**Background**

Small automation shops and teaching labs use light robot arms to pick up parts that bruise, scratch or vary in shape. Hard jaws mark such parts and need a new shape for each one. We want to sell, from a catalogue, an air-driven gripper with soft fingers that one technician can set up for a new part.

**Goals**

- Lift 0.8 kg held around the middle of the fingers, and 0.4 kg pinched near the tips, while the arm accelerates upward at half of gravity. Assume dry parts with a friction of 0.5.
- Take parts from 25 to 75 mm wide, adjusted by hand with ordinary keys.
- Open or close in 0.2 s.
- Let the user change a worn finger without losing the width setting.

**Constraints**

- The robot's face is ISO 9409-1-31.5-4-M5.
- One 6 mm air line comes from the customer's controller. It gives anything from 80 kPa of vacuum to 100 kPa of pressure, and the gripper must work over that whole range. A fault can raise the pressure to 120 kPa, which must do no harm.
- From the robot's face to the fingertips: 250 mm at most. Mass: 600 g at most, because the arm's payload is small.
- Use is indoors, on a dry bench, at room temperature.
- We expect to sell 400 a year. It is a middle-priced product: cost matters, but not ahead of a dependable grip.
- The maker is a small precision machine shop. It can pay for one mould and no other hard tooling, and one person assembles and tests every gripper.

# The design

**What each finger must press**

The lift sets the grip. A 0.8 kg part at 1.5 g pulls with 0.8 × 9.81 × 1.5 = 11.8 N, and the pinched 0.4 kg part with 5.9 N. At a friction of 0.5, the fingers together must press 23.6 N and 11.8 N. Two fingers would need 11.8 N each, three 7.9 N, and four 5.9 N around the part or 2.95 N at the tips.

I choose a hollow rubber finger with a folded back and a plain pad. Pressure lengthens the back, the pad can't follow, and the finger curls inward. Vacuum curls it outward. It needs no bearing, gear or return spring. Its folds have a mean inside section of about 15 × 18 mm, so 100 kPa pushes with 27 N, about 9.5 mm from the middle of the pad. That makes 0.26 N·m at the root, or 6.4 N on a part 40 mm down. Stretching the rubber uses some of this, and I estimate 5 N at mid-pad and 2.7 N at the tip for a finger held straight. Neither is enough.

The remedy is in the setting. The gap between the pads is set 10 mm under the part's width, and vacuum spreads the fingers over the part before they close. The rubber's own spring then adds to the pressure. I estimate 7.9 N at mid-pad and 3.3 N at the tip, still to be tested. Three fingers would have no margin at 7.9 N, so there are four. I set them in two opposed pairs, which also suit long parts; a ring of four would not.

**Reaching from 25 to 75 mm**

One fixed spacing would be simplest. But a finger's tip closes only about 24.5 mm, and a 25 mm part in the 65 mm gap that suits a 75 mm part would take 20 mm of that, with little force left. So the pairs slide under a crossbar. Its slots let the gap run from 10 to 74 mm; the brief's parts need 15 to 65 mm.

Two M4 screws pass through the slots of each pair into a nut in a groove across the brackets. At 1.2 N·m each gives about 1.2 / (0.2 × 0.004) = 1,500 N. The two fingers push outward with 15.8 N, 82 mm below the bar, which is 1.3 N·m. The brackets would pivot on the head's outer edge, 3 mm from the screws, where 3,000 N resists with 9 N·m. The groove's lips are flat underneath, so the nut pinches them against the bar and doesn't wedge them apart.

The same clamp lets a pair turn and shift sideways for odd parts. The price is that nothing squares it, so the user sets the brackets against a gauge block. I rate the payload with the pairs centred.

The bar is 102 × 22 × 8 mm, in 6061-T6, with two lobes for the stem's screws that make it 40 mm wide in the middle. A 5 mm recess sinks the 4 mm screw heads and 0.8 mm washers, because at the narrowest gap they pass under the stem's foot. In the slotted section that remains, 1.3 N·m gives under 30 MPa.

**Holding rubber without glue**

Glue would make a worn finger a scrapped module. Instead the finger ends in a wedge-shaped neck and a 3 mm flange. An aluminium cup takes the neck from its open side, and the bracket closes that side. A plug pushes a spigot into the finger's mouth and squeezes the neck by 0.4 mm all round. At 120 kPa the sealed area of about 220 mm² pushes the finger out with 26 N. The flange carries that on the ledge at about 0.3 MPa.

Air enters through a boss on the plug that passes through the cup's outer wall. The elbow seals on the boss itself, so air crosses no joint between cup and bracket.

Two M3 screws hold the cup by an upright ear. The grip pulls the cup's foot away from the bracket with 7.9 N, 68.5 mm below the screws, or 0.54 N·m. The ear pivots on its top edge, 4.2 mm above them. At 0.7 N·m the pair of screws pulls about 2,300 N and resists with nearly 10 N·m.

Two brackets join side by side at 31 mm pitch. A hollow sleeve and a 2 mm dowel line them up, and an M2.5 stud runs through the sleeve between two slotted nuts that lie inside the brackets. A one-piece double bracket would save these, but I prefer one bracket that serves in all four places.

**Air and the robot's face**

Drilled passages in the bar would need sliding seals, because the pairs move. I use four 6 × 4 mm polyurethane hoses. The line enters the back of the stem, cross holes take it to a swivel tee on each side, and each tee feeds the two fingers on its side. The stem stands 88 mm high so that the hoses can turn from upright to level over the whole range of gaps. Below about 30 mm of gap the elbows must not lean inward, or their hoses meet the bar.

The stem's 15 mm diameter comes from the fittings: its flats are 8.3 mm wide and the sealing washers 7.8 mm. The stem is one piece, since a separate rod and foot would add a joint. Its top plugs into an adapter that is bolted to the wrist first, because the gripper would block a straight key to those four screws. Three flats let it in one way only, and one M5 screw from the side draws it tight.

**Making 400 a year**

The single mould goes to the finger, which can't be machined: 1,600 a year in liquid silicone, about 70 to 75 Shore A, post-cured. The core comes out through the mouth in two pieces, so the inside corners are rounded and the rubber stretches over the folds.

Everything else of ours is machined. The bracket's profile would suit an extrusion, but that needs a die, and the holes and tongue would still be milled. Cup, plug, bracket, bar, stem and adapter are 6061-T6, anodised. The slot nuts, joining nuts and sleeves are 303 stainless. Fittings, hoses, screws, washers, studs and dowels are bought.

**Building it and changing a finger**

The plug goes into the wetted finger, and both slide into the cup. The bracket closes it, the elbow screws in, and the module is leak-tested at 100 kPa. Two modules are joined, the slot nut slides in, and the pair is hung under the bar. Stem, fittings and hoses follow.

To change a finger, the user pulls off the hose, unscrews the elbow and undoes two M3 screws. Cup, plug and finger come away outward, and the bracket stays clamped where it was.

**Check against the brief**

- 0.8 kg around the middle: to be tested. I estimate 7.9 N a finger against 5.9 N.
- 0.4 kg at the tips: to be tested. The margin is thin, 3.3 N against 2.95 N, and the tips are not rated for 0.8 kg.
- Parts of 25 to 75 mm: the spacing covers them and is set with a 3 mm hex key, but spreading the fingers over the part is to be tested. An evenly curling finger opens 19 × (40/78)² = 5 mm at mid-pad, just what the setting asks, so a part that reaches higher up meets the pads. The gap must be set wider for it, and the grip that remains worked out.
- 0.2 s a stroke: to be tested. The narrowest bores are the fittings' 2.5 mm.
- Finger change with the width kept: met, as the clamp screws stay tight.
- Robot face and 6 mm line: met, with four M5 screws on a 31.5 mm circle, a 20 mm pilot, a 5 mm dowel and a 6 mm push-in inlet.
- Full supply range: missed, by my estimate. The fingers are fully open at about 55 kPa of vacuum, and their walls fold in near 70 kPa. Before release, a vacuum relief valve, which the model still lacks, must be fitted at the inlet to hold the fingers to about 60 kPa whatever the line draws. The flow it needs has to be worked out, then tested on an 80 kPa supply.
- 120 kPa fault: to be tested on the rubber.
- Height: met, 78 + 42 + 8 + 88 − 12 + 14 = 218 mm of the 250 mm allowed.
- Mass: not yet shown. I estimate about 525 g of the 600 g allowed, with the hoses but without the relief valve and the air-trapping valve named below, which together may add 70 g at most. The whole must be weighed with both valves, and the adapter lightened if it is over.
- Dry indoor use and a single mould: met, with anodised aluminium, stainless steel and silicone, and only the finger moulded. Assembly by one person: to be tested.
- Price: not costed. The mould, parts and assembly time must be priced before release.

One weakness comes with the principle: the full grip lasts only while pressure is held, and a lost air line can drop the part. The manual must say so, and tell the user to keep people out from under a held part and out of its path. The hazard stays open until a valve that traps the air when the line fails and releases it under vacuum, also missing from the model, is fitted and tested and its mass counted.

design.py (build123d, millimetres) builds the pieces and their assembly, and ends with product, the parts list, where each made piece names the folder of its shop programs. Its other words: bodies: what moves as one, the first standing still; joins: how the copies of a body hold; joints: a tree, each at 0 in the pose drawn; stops: copies that meet at the end of a range; order: each copy with the way it comes from, and how far; show: about six seconds of the product at work; stands: false if it is held, hung or bolted down; mounted: what a wall, door or bench holds; hosted: borne by the machine named in part_of; part_of: the larger machine; carries: the load of its use; yearly: how many are made in a year; spec: the ratings, loads, sizes and flows of such a product; drives: what moves each axis; tools: tool points with their payload; harnesses: wires and cables with their ends, holds and runs, cut to length.

FILE: design.py
"""Four-finger pneumatic soft gripper: two opposed pairs of bellows fingers under a slotted crossbar."""

from math import asin, cos, degrees, radians, sin, tan

from build123d import *


# Module. Its pieces share one origin: the middle of the bracket's inner face, level with the cup's underside; y points outward.
MODULE_W, MODULE_L, HOLDER_H = 31, 120, 42
ROOT_Z = MODULE_L - HOLDER_H
PAD_GAP, PAD_GAP_MIN, PAD_GAP_MAX = 56, 10, 74
SMALL_BREAK, EDGE_BREAK, LEAD_IN = 0.2, 0.3, 0.5
DRILL_POINT = 140

# Finger: post-cured liquid silicone of 70 to 75 Shore A (6 MPa), which gives these walls their travel
FINGER_W, FINGER_DEPTH, CREST_W = 24, 28, 17.5
PAD_Y, SEAM_Y, VALLEY_Y = 2, 5.5, 15.5
CREST_Y = PAD_Y + FINGER_DEPTH
RIDGES, RIDGE_PITCH, RIDGE_1_Z = 5, 14, -7
CREST_T, VALLEY_GAP = 7, 4.4
CREST_R, VALLEY_R, FLANK_R, TIP_EDGE_R, PAD_EDGE_R = 3.3, 1.5, 2.4, 2, 0.8
SHOULDER_Z, SEAM_STEP = -0.6, 0.3
KNEE_Y, TIP_T, TIP_W, TIP_TAPER_L, TIP_R, TIP_BLEND_R = 18, 8, 15, 12, 3, 30
TIP_LIP = 1.5  # the pad runs on past the back, like a nail
TREADS, TREAD_PITCH, TREAD_1_Z, TREAD_W, TREAD_H, TREAD_DEEP = 9, 6.6, -10.5, 13, 3.2, 1
TIP_TREAD_L = 8
BELLOWS_WALL, PAD_T, CHAMBER_R, FLOOR_R = 1.8, 4, 1.3, 2.5
FLOOR_Y = PAD_Y + PAD_T
NECK_W, NECK_Y, NECK_H, NECK_TAPER, NECK_R, NECK_PAD_R = 21.2, 22.5, 8, 10, 3.5, 0.5
NECK_WALL, NECK_SQUEEZE, NECK_FOOT_R = 2, 0.4, 0.5
RIM_OUT, RIM_T, RIM_EDGE_R = 1.5, 3, 0.5
TIP_IN, TIP_OUT = 24.5, 19

# Bracket
WALL_T, HEAD_Y, HEAD_H = 3.5, 14, 9
HEAD_BEVEL_TOP, HEAD_BEVEL_LOW = 1.5, 2.8
TONGUE_W, TONGUE_H, NOTCH_R = 22, 7, 1.3
GROOVE_D, GROOVE_Y, GROOVE_Z, GROOVE_MOUTH = 6.6, 9.5, 37.7, 4.2
LIP_Z = 40.3  # the lips' flat undersides: the nut pinches them against the bar, and can't wedge them apart
TIE_Y, TIE_Z, TIE_HOLE_D, TIE_SEAT_D, TIE_SEAT_L = 3, 37.5, 2.7, 4.5, 9
TIE_DRILL_D, TIE_REAM_L = 4.3, 8.5  # the seat's last half millimetre stays as drilled, and the nut passes it
RIM_GROOVE_DEEP = 2.1
PIN_D, PIN_L, PIN_Z, PIN_HOLE_D, PIN_HOLE_L = 2, 10, 14.5, 2.03, 6
EAR_SCREW_D, EAR_SCREW_L, EAR_SCREW_PITCH, EAR_SCREW_Z = 3, 5, 15, 28.5

# Cup
CUP_W, CUP_Y, CUP_H, CUP_WALL, CUP_R, CUP_EDGE_R = 28.5, 29, 23.5, 2, 3, 1
EAR_Y, EAR_H, EAR_R = 8, 32.7, 5
EAR_EDGE_Z = 24.5  # the ear's rounded edge stops above the cup's body
EAR_HOLE_D, EAR_SINK_D, EAR_SINK_L = 3.4, 5.8, 2.9
LUG_PLAY, LUG_R = 0.1, 1.3
PORT_Z, PORT_HOLE_D = 16.5, 8
ROOM_W, ROOM_Y, ROOM_TOP, ROOM_R = 25, CUP_Y - CUP_WALL, CUP_H - CUP_WALL, 3.5
RIM_SLOT_OUT, RIM_SLOT_H = 2.4, 3.5  # room for the rim as the spigot spreads it
FLARE_L = 2  # the window's lead-in

# Sealing plug
PLUG_PLAY, PLUG_R = 0.2, 4
PLUG_Z = NECK_H + RIM_T
SPIGOT_END_Z, RAMP_L, RAMP_ANGLE, BOSS_D = 3, 1.8, 30, 7.8
PORT_D, PORT_PITCH, PORT_DRILL_D, PORT_THREAD_L, PORT_DRILL_L = 5, 0.8, 4.2, 6, 21  # M5 air port
AIR_D = 3.5
AIR_Y = (FLOOR_Y + VALLEY_Y - BELLOWS_WALL) / 2

# Joining kit and slot nut
STUD_D, STUD_L = 2.5, 52
TIE_NUT_D, TIE_NUT_L, TIE_NUT_THREAD_L, TIE_NUT_DRILL_D, TIE_NUT_DRILL_L = 4.2, 8.8, 5, 2.05, 6.3
TIE_SLIT_W, TIE_SLIT_DEEP = 1, 1
SLEEVE_D, SLEEVE_L = 4.46, 16
NUT_L, NUT_W, NUT_H, NUT_R, NUT_BEVEL = 24, 6.2, 4.5, 1, 1.2

# Crossbar
BAR_L, BAR_W, BAR_T, BAR_END_R, BAR_CORNER_R = 102, 22, 8, 26, 3
LOBE_X, LOBE_R, LOBE_BLEND_R = 15, 5, 3.5
SLOT_W, SLOT_PITCH, CLAMP_D, CLAMP_L = 4.2, 10, 4, 10
RECESS_W, RECESS_FROM, RECESS_TO, RECESS_DEEP, RECESS_R = 18.6, 7, 49, 5, 4.3
PILOT_D, PILOT_L, PILOT_PLAY = 8, 4, 0.06  # anodising takes 0.02 of the play
WASHER_D, WASHER_BORE, WASHER_T = 8, 4.1, 0.8  # ISO 10673 type S, M4; its bore of 3.6 is drawn clear of the plain thread

# Stem
STEM_D, STEM_BLEND_R, FOOT_T, FOOT_R, FOOT_HOLE_D, FOOT_SCREW_L = 15, 2, 5.5, 11, 4.5, 12
STEM_H, MANIFOLD_Z, FLATS_Z, MANIFOLD_THREAD_L = 88, 65, 58, 4.8
CENTRE_L, CENTRE_ANGLE = 2.5, 60  # centre hole for the tailstock

# Robot adapter: ISO 9409-1-31.5-4-M5
ADAPTER_D, ADAPTER_T, SEAT_W, SEAT_DEEP = 44, 14, 12.5, 12
SEAT_R, SEAT_KEY_R = 2, 3  # the corners between the flats clear the stem's edges; those on its round side keep a reversed stem out
ISO_PCD, ISO_HOLE_D, ISO_PILOT_D, ISO_PILOT_L = 31.5, 5.5, 19.98, 3
ISO_PIN_D, ISO_PIN_L, ISO_PIN_HOLE_D, ISO_PIN_HOLE_L = 5, 10, 4.98, 6
WRIST_SCREW_D, WRIST_SCREW_L, WRIST_SINK_D, WRIST_SINK_L = 5, 12, 9.5, 8.5
CROSS_SCREW_L, CROSS_HEAD_X = 20, 15  # the screw across the stem's seat is of the wrist screws' size

# Push-in fittings for 6 mm tube, with M5 studs
TUBE_D, TUBE_BORE, TUBE_GRIP = 6, 4, 11
FIT_THREAD_L, FIT_BORE, FIT_AF, FIT_HEX_L = 3.5, 2.5, 7, 4
GASKET_D, GASKET_T = 7.8, 0.8  # 1 thick when free; drawn as tightened
FIT_BODY_D, FIT_SOCKET_D, FIT_SOCKET_L, FIT_COLLAR_D, FIT_COLLAR_T, FIT_NECK_D = 8.6, 10.6, 10.5, 11, 1, 8
FIT_REACH, ELBOW_H = 13.5, 14
ELBOW_LEAN = (-3, -13, 12, -10)  # the swivels' turn about Y, fingers 1 to 4
HOSE_L = 127  # free length
HOSE_RISE = 45  # a hose is led this far straight on from its elbow
TEE_REACH, TEE_HALF, INLET_L, INLET_AF = 16, 15, 17, 10

# ISO 4762 heads by thread: diameter, key
CAP_HEADS = {3: (5.5, 2.5), 4: (7, 3), 5: (8.5, 4)}

PAIR_Y = PAD_GAP / 2 - PAD_Y
CLAMP_Y = PAIR_Y + GROOVE_Y
SLIDE_IN, SLIDE_OUT = (PAD_GAP - PAD_GAP_MIN) / 2, (PAD_GAP_MAX - PAD_GAP) / 2
STEM_Z = MODULE_L + BAR_T
ADAPTER_Z = STEM_Z + STEM_H - SEAT_DEEP
FLAT = (SEAT_W - PILOT_PLAY) / 2
UP = (Align.CENTER, Align.CENTER, Align.MIN)
DOWN = (Align.CENTER, Align.CENTER, Align.MAX)

# Ranges and ratings
SHIFT = 10  # a pair's side shift as far as its hoses clear the bar; the open groove has no stop, and allows 19
SKEW = 10  # a pair's turn in the slots, for tapered parts; a gauge block between the brackets sets both pairs parallel
SWIVEL = 30  # an elbow's turn away from the bar with its hose on; without the hose it turns all round
TEE_SWIVEL = 15  # a tee's turn from level, against its two hoses; without them it turns all round
REST_LEAN = 5  # the tees stand wider than the elbows, so each hose's spring leans its elbow outward, and it passes the bar by 3.5 at any gap
# A finger curls evenly along its length; one hinge a quarter of the way down gives its tip the same travel
BEND_ARM = 0.75 * ROOT_Z
CLOSE, OPEN = round(degrees(asin(TIP_IN / BEND_ARM)), 1), -round(degrees(asin(TIP_OUT / BEND_ARM)), 1)
GRIP_Z, GRIP_N = 6, 2.7  # held straight this far from its tip, a finger presses so hard for each bar; at mid-pad, 5 N
MOMENT = GRIP_N * (BEND_ARM - GRIP_Z) / 1000
PINCH = TIP_IN + 1 - PAD_GAP / 2  # the spacing at which the tips close on a thin, light part
WORK_BAR, SAFE_BAR, STROKE_S = 1, 1.2, 0.2
# For the rated load the gap is set 10 under the part's width, and vacuum spreads the fingers over it. At 1 bar each then presses 7.9 N at
# mid-pad and 3.3 N at its tip. With a friction of only 0.5 (0.89 on aluminium) four hold 15.8 N wrapped and 6.6 N pinched; a lift at 0.5 g
# asks 11.8 and 5.9 N.
PAYLOAD_KG, WRAP_Z = 0.8, 38  # the payload is wrapped, this far above the tips; pinched at the tips, it is half

# Names
FINGERS = (1, 2, 3, 4)
ALLOY, STAINLESS = "aluminium 6061-T6", "stainless steel 303"
ELBOW, TEE_NAME = "push-in swivel elbow M5 for 6 mm tube", "push-in swivel branch tee M5 for 6 mm tube"
PAIR_NAMES = {1: "near", 2: "far"}


def outline(corners):
    """A face through (u, v) or (u, v, corner radius)."""
    with BuildSketch() as sketch:
        with BuildLine():
            Polyline([c[:2] for c in corners], close=True)
        make_face()
        for u, v, *radius in corners:
            if radius and radius[0]:
                fillet(sketch.vertices().sort_by_distance((u, v, 0))[0], radius[0])
    face = sketch.face()
    return face if face.normal_at().Z > 0 else -face


def both_sides(corners):
    """The corners of a right half, followed by their mirror images."""
    return [*corners, *((-u, *rest) for u, *rest in reversed(corners))]


def front(y):
    """The plane of x and z at that y; it looks toward -y."""
    return Plane.XZ.offset(-y)


def side(x):
    """The plane of y and z at that x; it looks toward +x."""
    return Plane.YZ.offset(x)


def drilled(mouth, into, d, depth, point=True):
    """The room that a drill takes out."""
    tip = depth + point * d / 2 / tan(radians(DRILL_POINT / 2))
    with BuildPart() as hole:
        revolve(Plane.XZ * outline([(0, 0), (d / 2, 0), (d / 2, depth), (0, tip)]), Axis.Z)
    return Plane(mouth, z_dir=into) * hole.part


def lead_in(mouth, into, d, size=EDGE_BREAK):
    """The 90 degree chamfer at a hole's mouth."""
    return Solid.make_cone(d / 2 + size, d / 2 - size, 2 * size, Plane(mouth, z_dir=into))


def folds(wall):
    """The corners (y, z, radius) of the five ridges, from the root down, that far under the skin."""
    base, crest = (RIDGE_PITCH - VALLEY_GAP) / 2 - wall, CREST_T / 2 - wall
    corners = []
    for k in range(RIDGES):
        z = RIDGE_1_Z - k * RIDGE_PITCH
        corners += [(VALLEY_Y - wall, z + base, VALLEY_R + wall), (CREST_Y - wall, z + crest, CREST_R - wall),
                    (CREST_Y - wall, z - crest, CREST_R - wall), (VALLEY_Y - wall, z - base, VALLEY_R + wall)]
    return corners


def flanks(wall, face_y, radius=0):
    """The finger's tapering section, that far under the skin, from face_y on past the crests."""
    x = FINGER_W / 2 - SEAM_STEP
    taper = (x - CREST_W / 2) / (CREST_Y - SEAM_Y)
    return outline(both_sides([(x - wall - taper * (y - SEAM_Y), y, r) for y, r in ((face_y, radius), (2 * CREST_Y, 0))]))


def bellows(profile):
    """A side profile made solid between the finger's flanks, with its folded edges rounded."""
    face_y, top_z = profile[0][:2]
    with BuildPart() as body:
        extrude(side(0) * outline(profile), FINGER_W, both=True)
        extrude(flanks(0, -CREST_Y), MODULE_L, both=True, mode=Mode.INTERSECT)
        rims = [e for f in body.faces() if abs(f.normal_at().X) > 0.9 for e in f.edges()]
        fillet([e for e in rims if e.center().Y > face_y + 0.01 and e.center().Z < top_z - 0.01], FLANK_R)
    return body.part


def neck_corner(y, radius, grow=0):
    """A corner at that y on the neck's flank, or so far outside it."""
    return NECK_W / 2 - (y - WALL_T) * tan(radians(NECK_TAPER)) + grow / cos(radians(NECK_TAPER)), y, radius


def neck_section(grow=0):
    """The finger's neck, a wedge that leads itself into the cup; grown, its rim."""
    return outline(both_sides([neck_corner(WALL_T - grow, NECK_PAD_R + grow, grow), neck_corner(NECK_Y + grow, NECK_R + grow, grow)]))


def mouth_section(grow=0):
    """The finger's mouth; grown, the spigot that seals it."""
    out = grow - NECK_WALL
    return outline(both_sides([neck_corner(y, NECK_R + out, out) for y in (FLOOR_Y - grow, NECK_Y + out)]))


def pad_outline(inset=0, short=0):
    """The finger seen from the pad: parallel, then narrowing to the tip."""
    x = FINGER_W / 2 - inset
    return outline(both_sides([(x, SHOULDER_Z), (x, TIP_TAPER_L - ROOT_Z, TIP_BLEND_R), (TIP_W / 2 - inset, short - ROOT_Z, TIP_R)]))


def finger_skin():
    skin = folds(0)
    knee_z = skin[-1][1]
    slope = (knee_z + ROOT_Z) / (KNEE_Y - PAD_Y - TIP_T)
    back = [(0, SHOULDER_Z), (VALLEY_Y, SHOULDER_Z), *skin[:-1], (KNEE_Y, knee_z, CREST_R), (0, knee_z - slope * KNEE_Y)]
    tread_z = TREAD_1_Z - TREADS * TREAD_PITCH + TREAD_H / 2
    with BuildPart() as finger:
        # Folded back, running out in a solid tip
        add(bellows(back))
        extrude(front(0) * pad_outline(SEAM_STEP, TIP_LIP), -2 * FINGER_DEPTH, mode=Mode.INTERSECT)
        fillet(finger.faces().sort_by(Axis.Z)[0].edges().sort_by(Axis.Y)[-1], TIP_EDGE_R)
        split(bisect_by=front(SEAM_Y), keep=Keep.BOTTOM)
        # Flat pad; its edge stands a little proud, along the mould's seam
        extrude(front(SEAM_Y) * pad_outline(), SEAM_Y - PAD_Y)
        fillet(finger.faces().sort_by(Axis.Y)[0].edges().sort_by(Axis.Z)[:-1], PAD_EDGE_R)
        # Tread
        with BuildSketch(front(PAD_Y)):
            with Locations([(0, TREAD_1_Z - k * TREAD_PITCH) for k in range(TREADS)]):
                RectangleRounded(TREAD_W, TREAD_H, 0.5)
            add(outline([(-TREAD_W / 2, tread_z, 0.5), (0, tread_z - TIP_TREAD_L, TIP_R), (TREAD_W / 2, tread_z, 0.5)]))
        extrude(amount=-TREAD_DEEP, mode=Mode.SUBTRACT)
        # The neck stands on the first ridge, so that the root doesn't give way under the grip; its rim is caught all round
        foot_z = RIDGE_1_Z + CREST_T / 4
        extrude(Plane.XY.offset(foot_z) * neck_section(), NECK_H - foot_z)
        fillet(finger.edges(Select.NEW), NECK_FOOT_R)
        with BuildPart() as rim:
            extrude(Plane.XY.offset(NECK_H) * neck_section(RIM_OUT), RIM_T)
            fillet(rim.edges().group_by(Axis.Z)[0], RIM_EDGE_R)
    return finger.part


def finger_hollow():
    """Five chambers on one passage along the pad, rounded in every corner, and the mouth"""
    inner = folds(BELLOWS_WALL)
    chambers = [(0, inner[0][1]), *inner[1:-1], (0, inner[-1][1])]
    with BuildPart() as hollow:
        extrude(side(0) * outline(chambers), FINGER_W, both=True)
        extrude(flanks(BELLOWS_WALL, FLOOR_Y, FLOOR_R), MODULE_L, both=True, mode=Mode.INTERSECT)
        long = (RIDGES - 1) * RIDGE_PITCH
        fillet([e for f in hollow.faces() if f.bounding_box().size.Z > long for e in f.edges() if e.length < long], CHAMBER_R)
        extrude(Plane.XY.offset(RIDGE_1_Z) * mouth_section(), NECK_H + RIM_T - RIDGE_1_Z)
    return hollow.part


def make_finger():
    with BuildPart() as finger:
        add(finger_skin())
        add(finger_hollow(), mode=Mode.SUBTRACT)
    return finger.part


def make_sealing_plug():
    """Carries the air from the elbow into the finger, squeezes the finger's neck and keeps its rim on the ledge"""
    x, y0, y1 = ROOM_W / 2 - PLUG_PLAY, WALL_T + PLUG_PLAY, ROOM_Y
    with BuildPart() as plug:
        extrude(front(y1) * outline(both_sides([(x, PLUG_Z), (x, ROOM_TOP, PLUG_R)])), y1 - y0)
        # The spigot's end is smaller than the finger's mouth, and a ramp spreads the rubber onto the sealing band
        band = Plane.XY.offset(SPIGOT_END_Z + RAMP_L) * mouth_section(NECK_SQUEEZE)
        extrude(band, PLUG_Z - SPIGOT_END_Z - RAMP_L)
        extrude(-band, RAMP_L, taper=RAMP_ANGLE)
        add(drilled((0, y1, PORT_Z), (0, 1, 0), BOSS_D, CUP_WALL, point=False))
        chamfer(plug.faces().sort_by(Axis.Y)[-1].edges(), EDGE_BREAK)
        add(drilled((0, CUP_Y, PORT_Z), (0, -1, 0), PORT_DRILL_D, PORT_DRILL_L), mode=Mode.SUBTRACT)
        add(drilled((0, CUP_Y, PORT_Z), (0, -1, 0), PORT_D, PORT_THREAD_L, point=False), mode=Mode.SUBTRACT)
        add(drilled((0, AIR_Y, SPIGOT_END_Z), (0, 0, 1), AIR_D, PORT_Z - SPIGOT_END_Z), mode=Mode.SUBTRACT)
    return plug.part


def cup_face(height, radius, foot=0):
    """The cup's body or its ear, seen from outside."""
    return outline(both_sides([(CUP_W / 2, foot), (CUP_W / 2, height, radius)]))


def cup_bed(past=10):
    """Where the bracket's wall lies in the cup, drawn on past the cup's edges."""
    x, z = TONGUE_W / 2 + LUG_PLAY, TONGUE_H - LUG_PLAY
    return outline(both_sides([(x, -past), (x, z, LUG_R), (CUP_W / 2 + past, z), (CUP_W / 2 + past, EAR_H + past)]))


def cup_room():
    return outline(both_sides([(ROOM_W / 2, NECK_H, ROOM_R), (ROOM_W / 2, ROOM_TOP, ROOM_R)]))


def cup_window(open_y=0):
    """The wedge that takes the finger's neck; it flares to the width between the lugs, which the spread neck passes freely."""
    x = TONGUE_W / 2 + LUG_PLAY
    return outline(both_sides([(x, open_y), (x, WALL_T, NECK_R), neck_corner(WALL_T + FLARE_L, NECK_R), neck_corner(NECK_Y, NECK_R)]))


def rim_slot(open_y=0):
    entry = neck_corner(WALL_T, NECK_R + RIM_SLOT_OUT, RIM_SLOT_OUT)
    return outline(both_sides([(entry[0], open_y), entry, neck_corner(NECK_Y + RIM_SLOT_OUT, NECK_R + RIM_SLOT_OUT, RIM_SLOT_OUT)]))


EAR_SCREWS = [(x * EAR_SCREW_PITCH / 2, EAR_SCREW_Z) for x in (-1, 1)]


def make_cup():
    with BuildPart() as cup:
        extrude(front(CUP_Y) * cup_face(CUP_H, CUP_R), CUP_Y - WALL_T)
        fillet(cup.faces().sort_by(Axis.Y)[-1].edges().sort_by(Axis.Z)[1:], CUP_R - 0.01)  # ball corners
        # Ear
        extrude(front(EAR_Y) * cup_face(EAR_EDGE_Z, 0), EAR_Y)
        with BuildPart() as ear:
            extrude(front(EAR_Y) * cup_face(EAR_H, EAR_R, EAR_EDGE_Z), EAR_Y)
            fillet(ear.faces().sort_by(Axis.Y)[-1].edges().sort_by(Axis.Z)[1:], CUP_EDGE_R)
        fillet(cup.faces().sort_by(Axis.Z)[0].edges().sort_by(Axis.Y)[1:], CUP_EDGE_R)
        # The bracket's bed leaves two lugs, which take its tongue between them
        extrude(front(WALL_T) * cup_bed(), WALL_T, mode=Mode.SUBTRACT)
        # Room for the plug, window for the finger's neck, slot for its rim
        extrude(front(ROOM_Y) * cup_room(), ROOM_Y, mode=Mode.SUBTRACT)
        fillet(cup.faces().sort_by_distance((0, WALL_T, EAR_SCREW_Z))[0].inner_wires()[0].edges(), CUP_EDGE_R)
        extrude(cup_window(), NECK_H, mode=Mode.SUBTRACT)
        extrude(Plane.XY.offset(NECK_H) * rim_slot(), RIM_SLOT_H, mode=Mode.SUBTRACT)
        add(drilled((0, CUP_Y, PORT_Z), (0, -1, 0), PORT_HOLE_D, CUP_WALL), mode=Mode.SUBTRACT)
        add(lead_in((0, CUP_Y, PORT_Z), (0, -1, 0), PORT_HOLE_D), mode=Mode.SUBTRACT)
        for x, z in EAR_SCREWS:
            add(drilled((x, EAR_Y, z), (0, -1, 0), EAR_HOLE_D, EAR_Y), mode=Mode.SUBTRACT)
            add(drilled((x, EAR_Y, z), (0, -1, 0), EAR_SINK_D, EAR_SINK_L, point=False), mode=Mode.SUBTRACT)
    return cup.part


def bracket_section():
    low = HOLDER_H - HEAD_H
    return outline([(0, 0), (WALL_T, 0), (WALL_T, low), (HEAD_Y - HEAD_BEVEL_LOW, low), (HEAD_Y, low + HEAD_BEVEL_LOW),
                    (HEAD_Y, HOLDER_H - HEAD_BEVEL_TOP), (HEAD_Y - HEAD_BEVEL_TOP, HOLDER_H), (0, HOLDER_H)])


def bracket_face():
    return outline(both_sides([(TONGUE_W / 2, 0), (TONGUE_W / 2, TONGUE_H, NOTCH_R), (MODULE_W / 2, TONGUE_H), (MODULE_W / 2, HOLDER_H)]))


def rim_groove():
    x = NECK_W / 2 + RIM_SLOT_OUT
    return front(WALL_T) * outline(both_sides([(x, NECK_H, NOTCH_R), (x, NECK_H + RIM_SLOT_H, NOTCH_R)]))


def make_bracket():
    with BuildPart() as bracket:
        extrude(side(0) * bracket_section(), MODULE_W / 2, both=True)
        extrude(front(HEAD_Y) * bracket_face(), HEAD_Y, mode=Mode.INTERSECT)
        # A groove carries the cup's ledge on round the pad side of the finger's rim
        extrude(rim_groove(), RIM_GROOVE_DEEP, mode=Mode.SUBTRACT)
        chamfer(bracket.faces().sort_by_distance((0, WALL_T, EAR_SCREW_Z))[0].inner_wires()[0].edges(), SMALL_BREAK)
        # Groove for the slot nut, hole for the joining stud
        with BuildSketch(side(0)):
            with Locations((GROOVE_Y, GROOVE_Z)):
                Circle(GROOVE_D / 2)
                Rectangle(GROOVE_D, LIP_Z - GROOVE_Z, align=(Align.CENTER, Align.MIN))
                Rectangle(GROOVE_MOUTH, HEAD_H, align=(Align.CENTER, Align.MIN))
            with Locations((TIE_Y, TIE_Z)):
                Circle(TIE_HOLE_D / 2)
        extrude(amount=MODULE_W / 2, both=True, mode=Mode.SUBTRACT)
        for way in (-1, 1):
            x, into = way * MODULE_W / 2, (-way, 0, 0)
            for d, depth in ((TIE_DRILL_D, TIE_SEAT_L), (TIE_SEAT_D, TIE_REAM_L)):
                add(drilled((x, TIE_Y, TIE_Z), into, d, depth, point=False), mode=Mode.SUBTRACT)
            add(drilled((x, WALL_T / 2, PIN_Z), into, PIN_HOLE_D, PIN_HOLE_L), mode=Mode.SUBTRACT)
            for y, z, d in ((TIE_Y, TIE_Z, TIE_SEAT_D), (WALL_T / 2, PIN_Z, PIN_HOLE_D)):
                add(lead_in((x, y, z), into, d, SMALL_BREAK), mode=Mode.SUBTRACT)
        for x, z in EAR_SCREWS:
            add(drilled((x, WALL_T, z), (0, -1, 0), EAR_SCREW_D, WALL_T), mode=Mode.SUBTRACT)
    return bracket.part


def make_joining_nut():
    """Slotted sleeve nut; its origin is the face that bears in the bracket."""
    with BuildPart() as nut:
        Cylinder(TIE_NUT_D / 2, TIE_NUT_L, align=UP)
        chamfer(nut.edges().filter_by(GeomType.CIRCLE), SMALL_BREAK)
        add(drilled((0, 0, 0), (0, 0, 1), TIE_NUT_DRILL_D, TIE_NUT_DRILL_L), mode=Mode.SUBTRACT)
        Cylinder(STUD_D / 2, TIE_NUT_THREAD_L, align=UP, mode=Mode.SUBTRACT)
        with Locations((0, 0, TIE_NUT_L)):
            Box(2 * TIE_NUT_D, TIE_SLIT_W, TIE_SLIT_DEEP, align=DOWN, mode=Mode.SUBTRACT)
    return nut.part


def make_joining_sleeve():
    """Hollow dowel across the seam of two brackets"""
    with BuildPart() as sleeve:
        Cylinder(SLEEVE_D / 2, SLEEVE_L)
        chamfer(sleeve.edges().filter_by(GeomType.CIRCLE), EDGE_BREAK)
        Hole(TIE_HOLE_D / 2)
    return sleeve.part


def nut_outline():
    return outline(both_sides([(NUT_L / 2, -NUT_W / 2, NUT_R), (NUT_L / 2, NUT_W / 2, NUT_R)]))


def make_slot_nut():
    """Bar nut with one thread in each bracket of a pair; its origin is the face that bears on the lips"""
    section = outline(both_sides([(NUT_W / 2 - NUT_BEVEL, -NUT_H), (NUT_W / 2 - NUT_BEVEL + NUT_H, 0)]))
    with BuildPart() as nut:
        extrude(nut_outline(), -NUT_H)
        extrude(side(0) * section, NUT_L, both=True, mode=Mode.INTERSECT)
        with GridLocations(SLOT_PITCH, 0, 2, 1):
            Hole(CLAMP_D / 2)
    return nut.part


def bar_outline():
    with BuildSketch() as sketch:
        SlotOverall(BAR_L, 2 * BAR_END_R, rotation=90)
        Rectangle(BAR_W, 2 * BAR_L, mode=Mode.INTERSECT)
        fillet([v for v in sketch.vertices() if abs(v.X) > 1], BAR_CORNER_R)
        SlotCenterToCenter(2 * LOBE_X, 2 * LOBE_R)
        fillet([v for v in sketch.vertices() if abs(v.X) < LOBE_X - 1 and abs(v.Y) < 2 * LOBE_R], LOBE_BLEND_R)
    return sketch.face()


def bar_recesses():
    with BuildSketch() as sketch:
        with GridLocations(0, RECESS_FROM + RECESS_TO, 1, 2):
            RectangleRounded(RECESS_W, RECESS_TO - RECESS_FROM, RECESS_R)
    return sketch.sketch


def bar_slots():
    with BuildSketch() as sketch:
        with GridLocations(SLOT_PITCH, 2 * CLAMP_Y + SLIDE_OUT - SLIDE_IN, 2, 2):
            SlotCenterToCenter(SLIDE_IN + SLIDE_OUT - (SLOT_W - CLAMP_D), SLOT_W, rotation=90)
    return sketch.sketch


def make_crossbar():
    with BuildPart() as bar:
        extrude(bar_outline(), BAR_T, dir=(0, 0, 1))
        extrude(Plane.XY.offset(BAR_T) * bar_recesses(), -RECESS_DEEP, mode=Mode.SUBTRACT)
        extrude(bar_slots(), BAR_T, mode=Mode.SUBTRACT)
        with GridLocations(2 * LOBE_X, 0, 2, 1):
            Hole(CLAMP_D / 2)
        Hole(PILOT_D / 2)
        add(lead_in((0, 0, BAR_T), (0, 0, -1), PILOT_D, LEAD_IN), mode=Mode.SUBTRACT)
    return bar.part


def foot_outline():
    with BuildSketch() as sketch:
        Circle(FOOT_R)
        SlotCenterToCenter(2 * LOBE_X, 2 * LOBE_R)
        fillet([v for v in sketch.vertices() if 1 < abs(v.X) < FOOT_R], LOBE_BLEND_R)
    return sketch.face()


STEM_PORTS = [(0, 1), (-1, 0), (1, 0)]


def stem_flats(radius=0, key_radius=0, play=0):
    """Three flats at the stem's top, where the fittings seal; they go into the adapter one way only."""
    return outline(both_sides([(FLAT + play, -STEM_D / 2, key_radius), (FLAT + play, FLAT + play, radius)]))


def make_stem():
    r = (STEM_D - PILOT_PLAY) / 2
    with BuildPart() as stem:
        extrude(foot_outline(), FOOT_T, dir=(0, 0, 1))
        Cylinder(r, STEM_H, align=UP)
        fillet([e for e in stem.edges().filter_by(GeomType.CIRCLE) if abs(e.radius - r) < 0.01 and e.center().Z < STEM_H / 2], STEM_BLEND_R)
        Cylinder((PILOT_D - PILOT_PLAY) / 2, PILOT_L, align=DOWN)
        chamfer(stem.edges().group_by(Axis.Z)[0] + stem.edges().group_by(Axis.Z)[-1], LEAD_IN)
        with GridLocations(2 * LOBE_X, 0, 2, 1):
            Hole(FOOT_HOLE_D / 2)
        # Flats
        with BuildPart(mode=Mode.INTERSECT) as flats:
            Cylinder(2 * LOBE_X, 2 * FLATS_Z)
            extrude(stem_flats(), STEM_H)
            chamfer(flats.edges().group_by(Axis.Z)[-1], LEAD_IN)
        with Locations((0, 0, STEM_H)):
            Cone(0, CENTRE_L * tan(radians(CENTRE_ANGLE / 2)), CENTRE_L, align=DOWN, mode=Mode.SUBTRACT)
        # Air comes in from the back and leaves by a tee on each side; above it, the thread for the adapter's screw
        for x, y in STEM_PORTS:
            add(drilled((x * FLAT, y * FLAT, MANIFOLD_Z), (-x, -y, 0), PORT_DRILL_D, FLAT), mode=Mode.SUBTRACT)
            add(drilled((x * FLAT, y * FLAT, MANIFOLD_Z), (-x, -y, 0), PORT_D, MANIFOLD_THREAD_L, point=False), mode=Mode.SUBTRACT)
        with Locations((0, 0, STEM_H - SEAT_DEEP / 2)):
            Cylinder(WRIST_SCREW_D / 2, STEM_D, rotation=(0, 90, 0), mode=Mode.SUBTRACT)
    return stem.part


WRIST_SCREWS = [(ISO_PCD / 2 * cos(radians(a)), ISO_PCD / 2 * sin(radians(a))) for a in range(45, 360, 90)]


def stem_seat():
    return stem_flats(SEAT_R, SEAT_KEY_R, PILOT_PLAY / 2)


def make_robot_adapter():
    """Its upper face is ISO 9409-1-31.5-4-M5. It goes onto the robot first; the gripper then plugs in, held by one screw from the side"""
    top = ADAPTER_T + ISO_PILOT_L
    with BuildPart() as adapter:
        Cylinder(ADAPTER_D / 2, ADAPTER_T, align=UP)
        chamfer(adapter.edges().filter_by(GeomType.CIRCLE), LEAD_IN)
        Cylinder(ISO_PILOT_D / 2, top, align=UP)
        chamfer(adapter.edges().group_by(Axis.Z)[-1], LEAD_IN)
        extrude(stem_seat(), SEAT_DEEP, mode=Mode.SUBTRACT)
        chamfer(adapter.faces().sort_by(Axis.Z)[0].inner_wires()[0].edges(), EDGE_BREAK)
        add(drilled((0, 0, SEAT_DEEP / 2), (1, 0, 0), ISO_HOLE_D, ADAPTER_D), mode=Mode.SUBTRACT)
        add(drilled((CROSS_HEAD_X, 0, SEAT_DEEP / 2), (1, 0, 0), WRIST_SINK_D, ADAPTER_D), mode=Mode.SUBTRACT)
        for x, y in WRIST_SCREWS:
            add(drilled((x, y, 0), (0, 0, 1), ISO_HOLE_D, ADAPTER_T), mode=Mode.SUBTRACT)
            add(drilled((x, y, 0), (0, 0, 1), WRIST_SINK_D, WRIST_SINK_L, point=False), mode=Mode.SUBTRACT)
        add(drilled((0, ISO_PCD / 2, ADAPTER_T), (0, 0, -1), ISO_PIN_HOLE_D, ISO_PIN_HOLE_L), mode=Mode.SUBTRACT)
    return adapter.part


# Bought parts. Each push-in socket has its own collet and seal, which are left out


def make_cap_screw(d, length):
    head_d, key = CAP_HEADS[d]
    with BuildPart() as screw:
        Cylinder(head_d / 2, d, align=UP)
        Cylinder(d / 2, length, align=DOWN)
        chamfer(screw.edges().group_by(Axis.Z)[0] + screw.edges().group_by(Axis.Z)[-1], d / 10)
        with BuildSketch(Plane.XY.offset(d)):
            RegularPolygon(key / 2, 6, major_radius=False)
        extrude(amount=-0.55 * d, mode=Mode.SUBTRACT)
    return screw.part


def make_pin(d, length, align=UP):
    with BuildPart() as pin:
        Cylinder(d / 2, length, align=align)
        chamfer(pin.edges().filter_by(GeomType.CIRCLE), d / 10)
    return pin.part


def make_washer(d, bore, thickness):
    with BuildPart() as washer:
        Cylinder(d / 2, thickness, align=UP)
        Hole(bore / 2)
    return washer.part


def push_in_socket(mouth, out):
    """The barrel and release collar of a push-in fitting."""
    r, neck, collar = FIT_SOCKET_D / 2, FIT_NECK_D / 2, FIT_COLLAR_D / 2
    half = [(0, 0), (collar, 0, 0.3), (collar, -FIT_COLLAR_T), (neck, -FIT_COLLAR_T), (neck, -2 * FIT_COLLAR_T),
            (r, -2 * FIT_COLLAR_T, 0.8), (r, -FIT_SOCKET_L, 0.9), (0, -FIT_SOCKET_L)]
    with BuildPart() as socket:
        revolve(Plane.XZ * outline(half), Axis.Z)
    return Plane(mouth, z_dir=out) * socket.part


def make_fitting_stud(across=FIT_AF):
    """A fitting's hexagon and M5 thread; its origin is on the port's face."""
    with BuildPart() as stud:
        with BuildSketch(Plane.XY.offset(GASKET_T)):
            RegularPolygon(across / 2, 6, major_radius=False)
        extrude(amount=FIT_HEX_L)
        with Locations((0, 0, GASKET_T)):
            Cylinder(PORT_D / 2, GASKET_T + FIT_THREAD_L, align=DOWN)
        Hole(FIT_BORE / 2)
    return stud.part


def make_swivel(ways, length, reach):
    """The body that swivels on a fitting's stud: an elbow with one way along y, a tee with both."""
    centre = Vector(0, 0, reach)
    with BuildPart() as body:
        with Locations((0, 0, GASKET_T + FIT_HEX_L)):
            Cylinder(FIT_NECK_D / 2, reach - GASKET_T - FIT_HEX_L, align=UP)
        with BuildPart() as knuckle:
            with Locations(centre):
                Cylinder(FIT_BODY_D / 2, 2 * (length - FIT_SOCKET_L) + 3, rotation=(90, 0, 0))
            fillet(knuckle.edges().filter_by(GeomType.CIRCLE), 1.5 if len(ways) > 1 else 3)
        for way in ways:
            mouth = centre + (0, way * length, 0)
            add(drilled(centre, (0, way, 0), FIT_BODY_D, length / 2, point=False))
            add(push_in_socket(mouth, (0, way, 0)))
        for way in ways:
            mouth = centre + (0, way * length, 0)
            add(drilled(mouth, (0, -way, 0), TUBE_D, TUBE_GRIP, point=False), mode=Mode.SUBTRACT)
            add(drilled(mouth, (0, -way, 0), TUBE_BORE, length + TUBE_BORE / 2, point=False), mode=Mode.SUBTRACT)
        Cylinder(FIT_BORE / 2, reach, align=UP, mode=Mode.SUBTRACT)
    return body.part


def make_inlet():
    """Straight push-in connector for the controller's line"""
    with BuildPart() as inlet:
        add(make_fitting_stud(INLET_AF))
        with Locations((0, 0, GASKET_T + FIT_HEX_L)):
            Cylinder(FIT_BODY_D / 2, FIT_HEX_L, align=UP)
        add(push_in_socket((0, 0, INLET_L), (0, 0, 1)))
        with Locations((0, 0, INLET_L)):
            CounterBoreHole(FIT_BORE / 2, TUBE_D / 2, TUBE_GRIP)
    return inlet.part


# Places
PAIRS = [Location((0, -PAIR_Y, ROOT_Z), (0, 0, 180)), Location((0, PAIR_Y, ROOT_Z))]  # near, far
MODULES = [Pos(x * MODULE_W / 2, 0, 0) * pair for pair in PAIRS for x in (-1, 1)]
SIDES = (-1, -1, 1, 1)
PORTS = [m * Plane((0, CUP_Y, PORT_Z), x_dir=(-1, 0, 0), z_dir=(0, 1, 0)).location for m in MODULES]
ELBOWS = [port * Rot(0, 0, way * lean) for port, way, lean in zip(PORTS, SIDES, ELBOW_LEAN)]
TEES = [Location((x * FLAT, 0, STEM_Z + MANIFOLD_Z), (0, 90 * x, 0)) for x in (-1, 1)]
INLET = Location((0, FLAT, STEM_Z + MANIFOLD_Z), (-90, 0, 0))
CLAMPS = [Pos(x * SLOT_PITCH / 2, way * CLAMP_Y, STEM_Z - RECESS_DEEP) for way in (-1, 1) for x in (-1, 1)]
TIE_NUTS = [p * Pos(x * (MODULE_W - TIE_SEAT_L), TIE_Y, TIE_Z) * Rot(0, 90 * x, 0) * Rot(0, 0, 50) for p in PAIRS for x in (-1, 1)]


def made(folder, material, finish):
    return {"folder": folder, "material": material, "finish": finish}


def screw(d, length):
    return {"bought": f"ISO4762 M{d}x{length} A2-70 with thread-locking patch", "finish": "stainless steel"}


def fitting(name, grams, metal=False):
    """A part of a bought push-in fitting: its threaded metal or its plastic body."""
    thread = {"male": True, "d": PORT_D, "pitch": PORT_PITCH, "from": [0, 0, 0], "to": [0, 0, -FIT_THREAD_L]}
    if metal:
        return {"bought": name, "material": "brass", "finish": "nickel", "grams": grams, "threads": [thread]}
    return {"bought": name, "material": "PBT", "finish": "#d4d4d8 plastic", "grams": grams}


def point(place, *xyz):
    return [round(v, 2) for v in (place * Pos(*xyz)).position]


def direction(place, *xyz):
    return [round(v, 3) for v in (place * Pos(*xyz)).position - place.position]


def put(copies, way, travel):
    return {"put": copies, "from": way, "travel": travel}


def captive(copies, washer, way, travel):
    """A screw or fitting that goes in with its washer on."""
    name = f"{copies[0]} with washer"
    return [{"group": name, "steps": [{"put": copies}, put([washer], [-v for v in way], 15)]}, put([f"@{name}"], way, travel)]


def clamp_steps(n):
    """A pair is held under the bar and screwed to it."""
    screws = (captive([f"Clamp screw-{k}"], f"Clamp washer-{k}", [0, 0, 1], 20) for k in (2 * n - 1, 2 * n))
    return [pair_steps(n), put([f"@pair {n}"], [0, 0, -1], 20), *(step for steps in screws for step in steps)]


def module_steps(n):
    """Plug into finger, both into the cup, the bracket over them, then the elbow."""
    outside, inside = [0, SIDES[n - 1], 0], [0, -SIDES[n - 1], 0]
    return {"group": f"module {n}", "steps": [
        {"put": [f"Finger-{n}"]},
        put([f"Sealing plug-{n}"], [0, 0, 1], 15),
        put([f"Cup-{n}"], outside, 35),
        put([f"Bracket-{n}"], inside, 20),
        put([f"Cup screw-{2 * n - 1}", f"Cup screw-{2 * n}"], outside, 30),
        *captive([f"Elbow stud-{n}", f"Elbow body-{n}"], f"Port gasket-{n}", outside, 10)]}


def pair_steps(n):
    """Two modules over sleeve and dowel, tied by the stud; then the slot nut."""
    way = SIDES[2 * n - 1]
    return {"group": f"pair {n}", "steps": [
        module_steps(2 * n - 1), {"put": [f"@module {2 * n - 1}"]},
        put([f"Joining sleeve-{n}", f"Joining dowel-{n}"], [1, 0, 0], 15),
        module_steps(2 * n), put([f"@module {2 * n}"], [1, 0, 0], 20),
        put([f"Joining stud-{n}"], [1, 0, 0], 65),
        put([f"Joining nut-{2 * n - 1}"], [-way, 0, 0], 15),
        put([f"Joining nut-{2 * n}"], [way, 0, 0], 15),
        put([f"Slot nut-{n}"], [1, 0, 0], 50)]}


def settings(n):
    """What a pair can do while its two clamp screws are slack."""
    name, way = PAIR_NAMES[n], SIDES[2 * n - 1]
    elbows_at_rest = {f"swivel {k}": REST_LEAN * (-1) ** k - ELBOW_LEAN[k - 1] for k in (2 * n - 1, 2 * n)}
    return [{"name": f"{name} spacing", "type": "turn-slide", "on": "frame", "moves": f"{name} clamp", "at": [0, way * CLAMP_Y, MODULE_L],
             "axis": [0, way, 0], "about": [0, 0, 1], "range": {"slide": [-SLIDE_IN, SLIDE_OUT], "turn": [-SKEW, SKEW]},
             "after": elbows_at_rest, "holds_by": [f"Clamp washer-{2 * n}", "Crossbar-1"]},
            {"name": f"{name} shift", "type": "slide", "on": f"{name} clamp", "moves": f"{name} pair", "at": [0, way * CLAMP_Y, ROOT_Z + GROOVE_Z],
             "axis": [1, 0, 0], "range": [-SHIFT, SHIFT], "comes_out": True, "holds_by": [f"Slot nut-{n}", f"Bracket-{2 * n}"]}]


def module_joints(n):
    """The finger's bend, positive inward, and the swivel of its elbow."""
    module, pair = MODULES[n - 1], f"{PAIR_NAMES[(n + 1) // 2]} pair"
    return [{"name": f"bend {n}", "type": "hinge", "on": pair, "moves": f"finger {n}", "at": point(module, 0, PAD_Y + PAD_T / 2, BEND_ARM - ROOT_Z),
             "axis": direction(module, -1, 0, 0), "range": [OPEN, CLOSE], "flexes": f"Finger-{n}"},
            {"name": f"swivel {n}", "type": "hinge", "on": pair, "moves": f"elbow {n}", "at": point(module, 0, CUP_Y, PORT_Z), "axis": [0, 1, 0],
             "range": sorted([0, SWIVEL * (-1) ** n]), "holds_by": [f"Elbow stud-{n}", f"Elbow body-{n}"]}]


def tee_swivel(n):
    return {"name": f"tee swivel {n}", "type": "hinge", "on": "frame", "moves": f"tee {n}", "at": point(TEES[n - 1], 0, 0, 0), "axis": [1, 0, 0],
            "range": [-TEE_SWIVEL, TEE_SWIVEL], "holds_by": [f"Tee stud-{n}", f"Tee body-{n}"]}


def hose(n):
    """The tube to finger n's elbow from the tee on its own side of the bar."""
    k, way = 2 - n % 2, SIDES[n - 1]
    elbow, tee = ELBOWS[n - 1], TEES[k - 1]
    return {"name": f"Finger hose {n}", "after": "Inlet-1",
            "ends": {"tee": {"on": f"Tee body-{k}", "by": "fitting", "at": point(tee, 0, way * TEE_HALF, TEE_REACH), "out": [0, way, 0]},
                     "elbow": {"on": f"Elbow body-{n}", "by": "fitting", "at": point(elbow, 0, ELBOW_H, FIT_REACH), "out": direction(elbow, 0, 1, 0)}},
            "runs": [["elbow", HOSE_L, point(elbow, 0, ELBOW_H + HOSE_RISE, FIT_REACH), "tee"]],
            "cables": [{"kind": "PU hose 6x4 white", "d": TUBE_D, "from": "tee", "to": "elbow"}]}

if __name__ == "__main__":
    finger, plug, cup, bracket = make_finger(), make_sealing_plug(), make_cup(), make_bracket()
    tie_nut, sleeve, slot_nut = make_joining_nut(), make_joining_sleeve(), make_slot_nut()
    cup_screw, clamp_screw = make_cap_screw(EAR_SCREW_D, EAR_SCREW_L), make_cap_screw(CLAMP_D, CLAMP_L)
    foot_screw, wrist_screw = make_cap_screw(CLAMP_D, FOOT_SCREW_L), make_cap_screw(WRIST_SCREW_D, WRIST_SCREW_L)
    stud, pin = make_pin(STUD_D, STUD_L, DOWN), make_pin(PIN_D, PIN_L)
    washer, gasket = make_washer(WASHER_D, WASHER_BORE, WASHER_T), make_washer(GASKET_D, PORT_D, GASKET_T)
    fitting_stud, elbow, tee = make_fitting_stud(), make_swivel([1], ELBOW_H, FIT_REACH), make_swivel([-1, 1], TEE_HALF, TEE_REACH)
    assembly = Compound(children=[
        Pos(0, 0, MODULE_L) * make_crossbar(),  # Crossbar-1
        Pos(0, 0, STEM_Z) * make_stem(),  # Stem-1
        *[Pos(x, 0, STEM_Z + FOOT_T) * foot_screw for x in (-LOBE_X, LOBE_X)],  # Foot screw
        Pos(0, 0, ADAPTER_Z) * make_robot_adapter(),  # Robot adapter-1
        Location((CROSS_HEAD_X, 0, ADAPTER_Z + SEAT_DEEP / 2), (0, 90, 0)) * make_cap_screw(WRIST_SCREW_D, CROSS_SCREW_L),  # Adapter screw-1
        Pos(0, ISO_PCD / 2, ADAPTER_Z + ADAPTER_T - ISO_PIN_L / 2) * make_pin(ISO_PIN_D, ISO_PIN_L),  # Wrist dowel-1
        *[Pos(x, y, ADAPTER_Z + WRIST_SINK_L) * Rot(180, 0, 0) * wrist_screw for x, y in WRIST_SCREWS],  # Wrist screw
        *[m * finger for m in MODULES],  # Finger
        *[m * plug for m in MODULES],  # Sealing plug
        *[m * cup for m in MODULES],  # Cup
        *[m * bracket for m in MODULES],  # Bracket
        *[m * Location((x, EAR_Y - EAR_SINK_L, z), (-90, 0, 0)) * cup_screw for m in MODULES for x, z in EAR_SCREWS],  # Cup screw
        *[p * Location((0, TIE_Y, TIE_Z), (0, 90, 0)) * sleeve for p in PAIRS],  # Joining sleeve
        *[p * Location((-PIN_L / 2, WALL_T / 2, PIN_Z), (0, 90, 0)) * pin for p in PAIRS],  # Joining dowel
        *[p * Location((STUD_L / 2, TIE_Y, TIE_Z), (0, 90, 0)) * stud for p in PAIRS],  # Joining stud
        *[place * tie_nut for place in TIE_NUTS],  # Joining nut
        *[p * Pos(0, GROOVE_Y, LIP_Z) * slot_nut for p in PAIRS],  # Slot nut
        *[place * washer for place in CLAMPS],  # Clamp washer
        *[place * Pos(0, 0, WASHER_T) * clamp_screw for place in CLAMPS],  # Clamp screw
        *[place * gasket for place in (*PORTS, *TEES, INLET)],  # Port gasket
        *[place * fitting_stud for place in PORTS],  # Elbow stud
        *[place * elbow for place in ELBOWS],  # Elbow body
        *[place * fitting_stud for place in TEES],  # Tee stud
        *[place * tee for place in TEES],  # Tee body
        INLET * make_inlet(),  # Inlet-1
    ])

product = {
    "name": "Four-finger pneumatic soft gripper",
    "yearly": 400,
    "pieces": {
        "Finger": made("finger", "silicone", "#686c76 rubber"),
        "Sealing plug": made("sealing_plug", ALLOY, "aluminium"),
        "Cup": made("cup", ALLOY, "polished aluminium"),
        "Bracket": made("bracket", ALLOY, "aluminium"),
        "Joining nut": made("joining_nut", STAINLESS, "stainless steel"),
        "Joining sleeve": made("joining_sleeve", STAINLESS, "stainless steel"),
        "Slot nut": made("slot_nut", STAINLESS, "stainless steel"),
        "Crossbar": made("crossbar", ALLOY, "aluminium"),
        "Stem": made("stem", ALLOY, "aluminium"),
        "Robot adapter": made("robot_adapter", ALLOY, "aluminium"),
        "Cup screw": screw(EAR_SCREW_D, EAR_SCREW_L),  # 0.7 N m
        "Clamp screw": screw(CLAMP_D, CLAMP_L),  # 1.2 N m
        "Foot screw": screw(CLAMP_D, FOOT_SCREW_L),  # 1.6 N m
        "Adapter screw": screw(WRIST_SCREW_D, CROSS_SCREW_L),  # 4 N m
        "Wrist screw": {**screw(WRIST_SCREW_D, WRIST_SCREW_L), "hosted": True},  # 3.5 N m
        "Clamp washer": {"bought": "ISO 10673 type S washer M4, captive on its screw", "material": "stainless steel 304", "finish": "stainless steel"},
        "Joining stud": {"bought": f"ROD M{STUD_D}x{STUD_L} A2-70 with thread-locking patches", "finish": "stainless steel"},  # 0.3 N m
        "Joining dowel": {"bought": f"ISO2338 {PIN_D}x{PIN_L} A1", "finish": "stainless steel"},
        "Wrist dowel": {"bought": f"ISO2338 {ISO_PIN_D}x{ISO_PIN_L} A1", "finish": "stainless steel"},
        "Port gasket": {"bought": "M5 sealing washer, NBR on steel", "material": "rubber NBR", "finish": "black rubber"},  # its steel ring is left out
        "Elbow stud": fitting(ELBOW, 2, metal=True),
        "Elbow body": fitting(ELBOW, 2.5),
        "Tee stud": fitting(TEE_NAME, 2, metal=True),
        "Tee body": fitting(TEE_NAME, 4),
        "Inlet": fitting("push-in straight connector M5 for 6 mm tube", 6, metal=True),
    },
    "bodies": {
        "frame": ["Crossbar-1"],
        **{f"{name} clamp": [f"Slot nut-{n}", *(f"{piece}-{k}" for piece in ("Clamp screw", "Clamp washer") for k in (2 * n - 1, 2 * n))]
           for n, name in PAIR_NAMES.items()},
        **{f"{name} pair": [*(f"Joining {piece}-{n}" for piece in ("sleeve", "dowel", "stud")),
                            *(f"Cup screw-{4 * n - k}" for k in range(4)),
                            *(f"{piece}-{k}" for k in (2 * n - 1, 2 * n)
                              for piece in ("Bracket", "Cup", "Sealing plug", "Joining nut", "Port gasket", "Elbow stud"))]
           for n, name in PAIR_NAMES.items()},
        **{f"finger {n}": [f"Finger-{n}"] for n in FINGERS},
        **{f"elbow {n}": [f"Elbow body-{n}"] for n in FINGERS},
        **{f"tee {n}": [f"Tee body-{n}"] for n in (1, 2)},
    },
    "joins": [["Wrist dowel-1", "Robot adapter-1", "press"]],
    "joints": [*(joint for n in PAIR_NAMES for joint in settings(n)), *(joint for n in FINGERS for joint in module_joints(n)),
               tee_swivel(1), tee_swivel(2)],
    "stops": [{"joint": f"{name} spacing.slide", "at": at, "between": [f"Clamp screw-{2 * n}", "Crossbar-1"]}
              for n, name in PAIR_NAMES.items() for at in (-SLIDE_IN, SLIDE_OUT)],
    # Each finger is its own actuator, but all four share one line and can only move together
    "drives": [{"joint": f"bend {n}", "by": [f"Sealing plug-{n}", f"Finger-{n}"], "rated": round(MOMENT * WORK_BAR, 2),
                "peak": round(MOMENT * SAFE_BAR, 2), "speed": round((CLOSE - OPEN) / STROKE_S)} for n in FINGERS],
    "tools": [{"on": f"Finger-{n}", "at": point(MODULES[n - 1], 0, PAD_Y, WRAP_Z - ROOT_Z), "payload_kg": PAYLOAD_KG / 4} for n in FINGERS],
    "order": [
        {"put": ["Robot adapter-1"]}, put(["Wrist dowel-1"], [0, 0, 1], 15),
        put([f"Wrist screw-{n + 1}" for n in range(len(WRIST_SCREWS))], [0, 0, -1], 25),
        {"group": "gripper", "steps": [
            {"put": ["Crossbar-1"]},
            *clamp_steps(1), *clamp_steps(2),
            put(["Stem-1"], [0, 0, 1], 10), put(["Foot screw-1", "Foot screw-2"], [0, 0, 1], 20),
            *captive(["Tee stud-1", "Tee body-1"], "Port gasket-5", [-1, 0, 0], 25),
            *captive(["Tee stud-2", "Tee body-2"], "Port gasket-6", [1, 0, 0], 25),
            *captive(["Inlet-1"], "Port gasket-7", [0, 1, 0], 25)]},
        put(["@gripper"], [0, 0, -1], 20), put(["Adapter screw-1"], [1, 0, 0], 30),
    ],
    # No electrics. The one supply is air from a separate controller, -0.8 to +1 bar through a 6 mm line into the inlet:
    # inlet, stem, two tees, four hoses, elbows, sealing plugs, fingers. Venting that line lets the fingers spring straight.
    "harnesses": [hose(n) for n in FINGERS],
    "show": [*({"move": {f"{name} spacing.slide": slide for name in PAIR_NAMES.values()}, "seconds": 0.8} for slide in (SLIDE_OUT, PINCH)),
             *({"move": {f"bend {n}": angle for n in FINGERS}, "seconds": 1} for angle in (OPEN, CLOSE, OPEN, CLOSE, 0))],
    "carries": [{"on": [f"Finger-{n}" for n in FINGERS], "newtons": round(PAYLOAD_KG * 9.81, 1)}],
    "stands": False,
    "mounted": ["Robot adapter-1"],
    "part_of": "robot arm",
    "spec": {
        "grams": 525,
        "mates": [["Robot adapter-1", f"PCD {ISO_PCD}"]],
        "loads": [{"in": f"Finger-{n}", "bar": SAFE_BAR} for n in FINGERS],
        "flows": [{"of": "air", "bar": SAFE_BAR, "in": point(INLET, 0, 0, INLET_L - TUBE_GRIP / 2), "bore": 2,
                   "out": point(MODULES[n - 1], 0, AIR_Y, RIDGE_1_Z - (RIDGES - 1) * RIDGE_PITCH)} for n in FINGERS],
    },
}
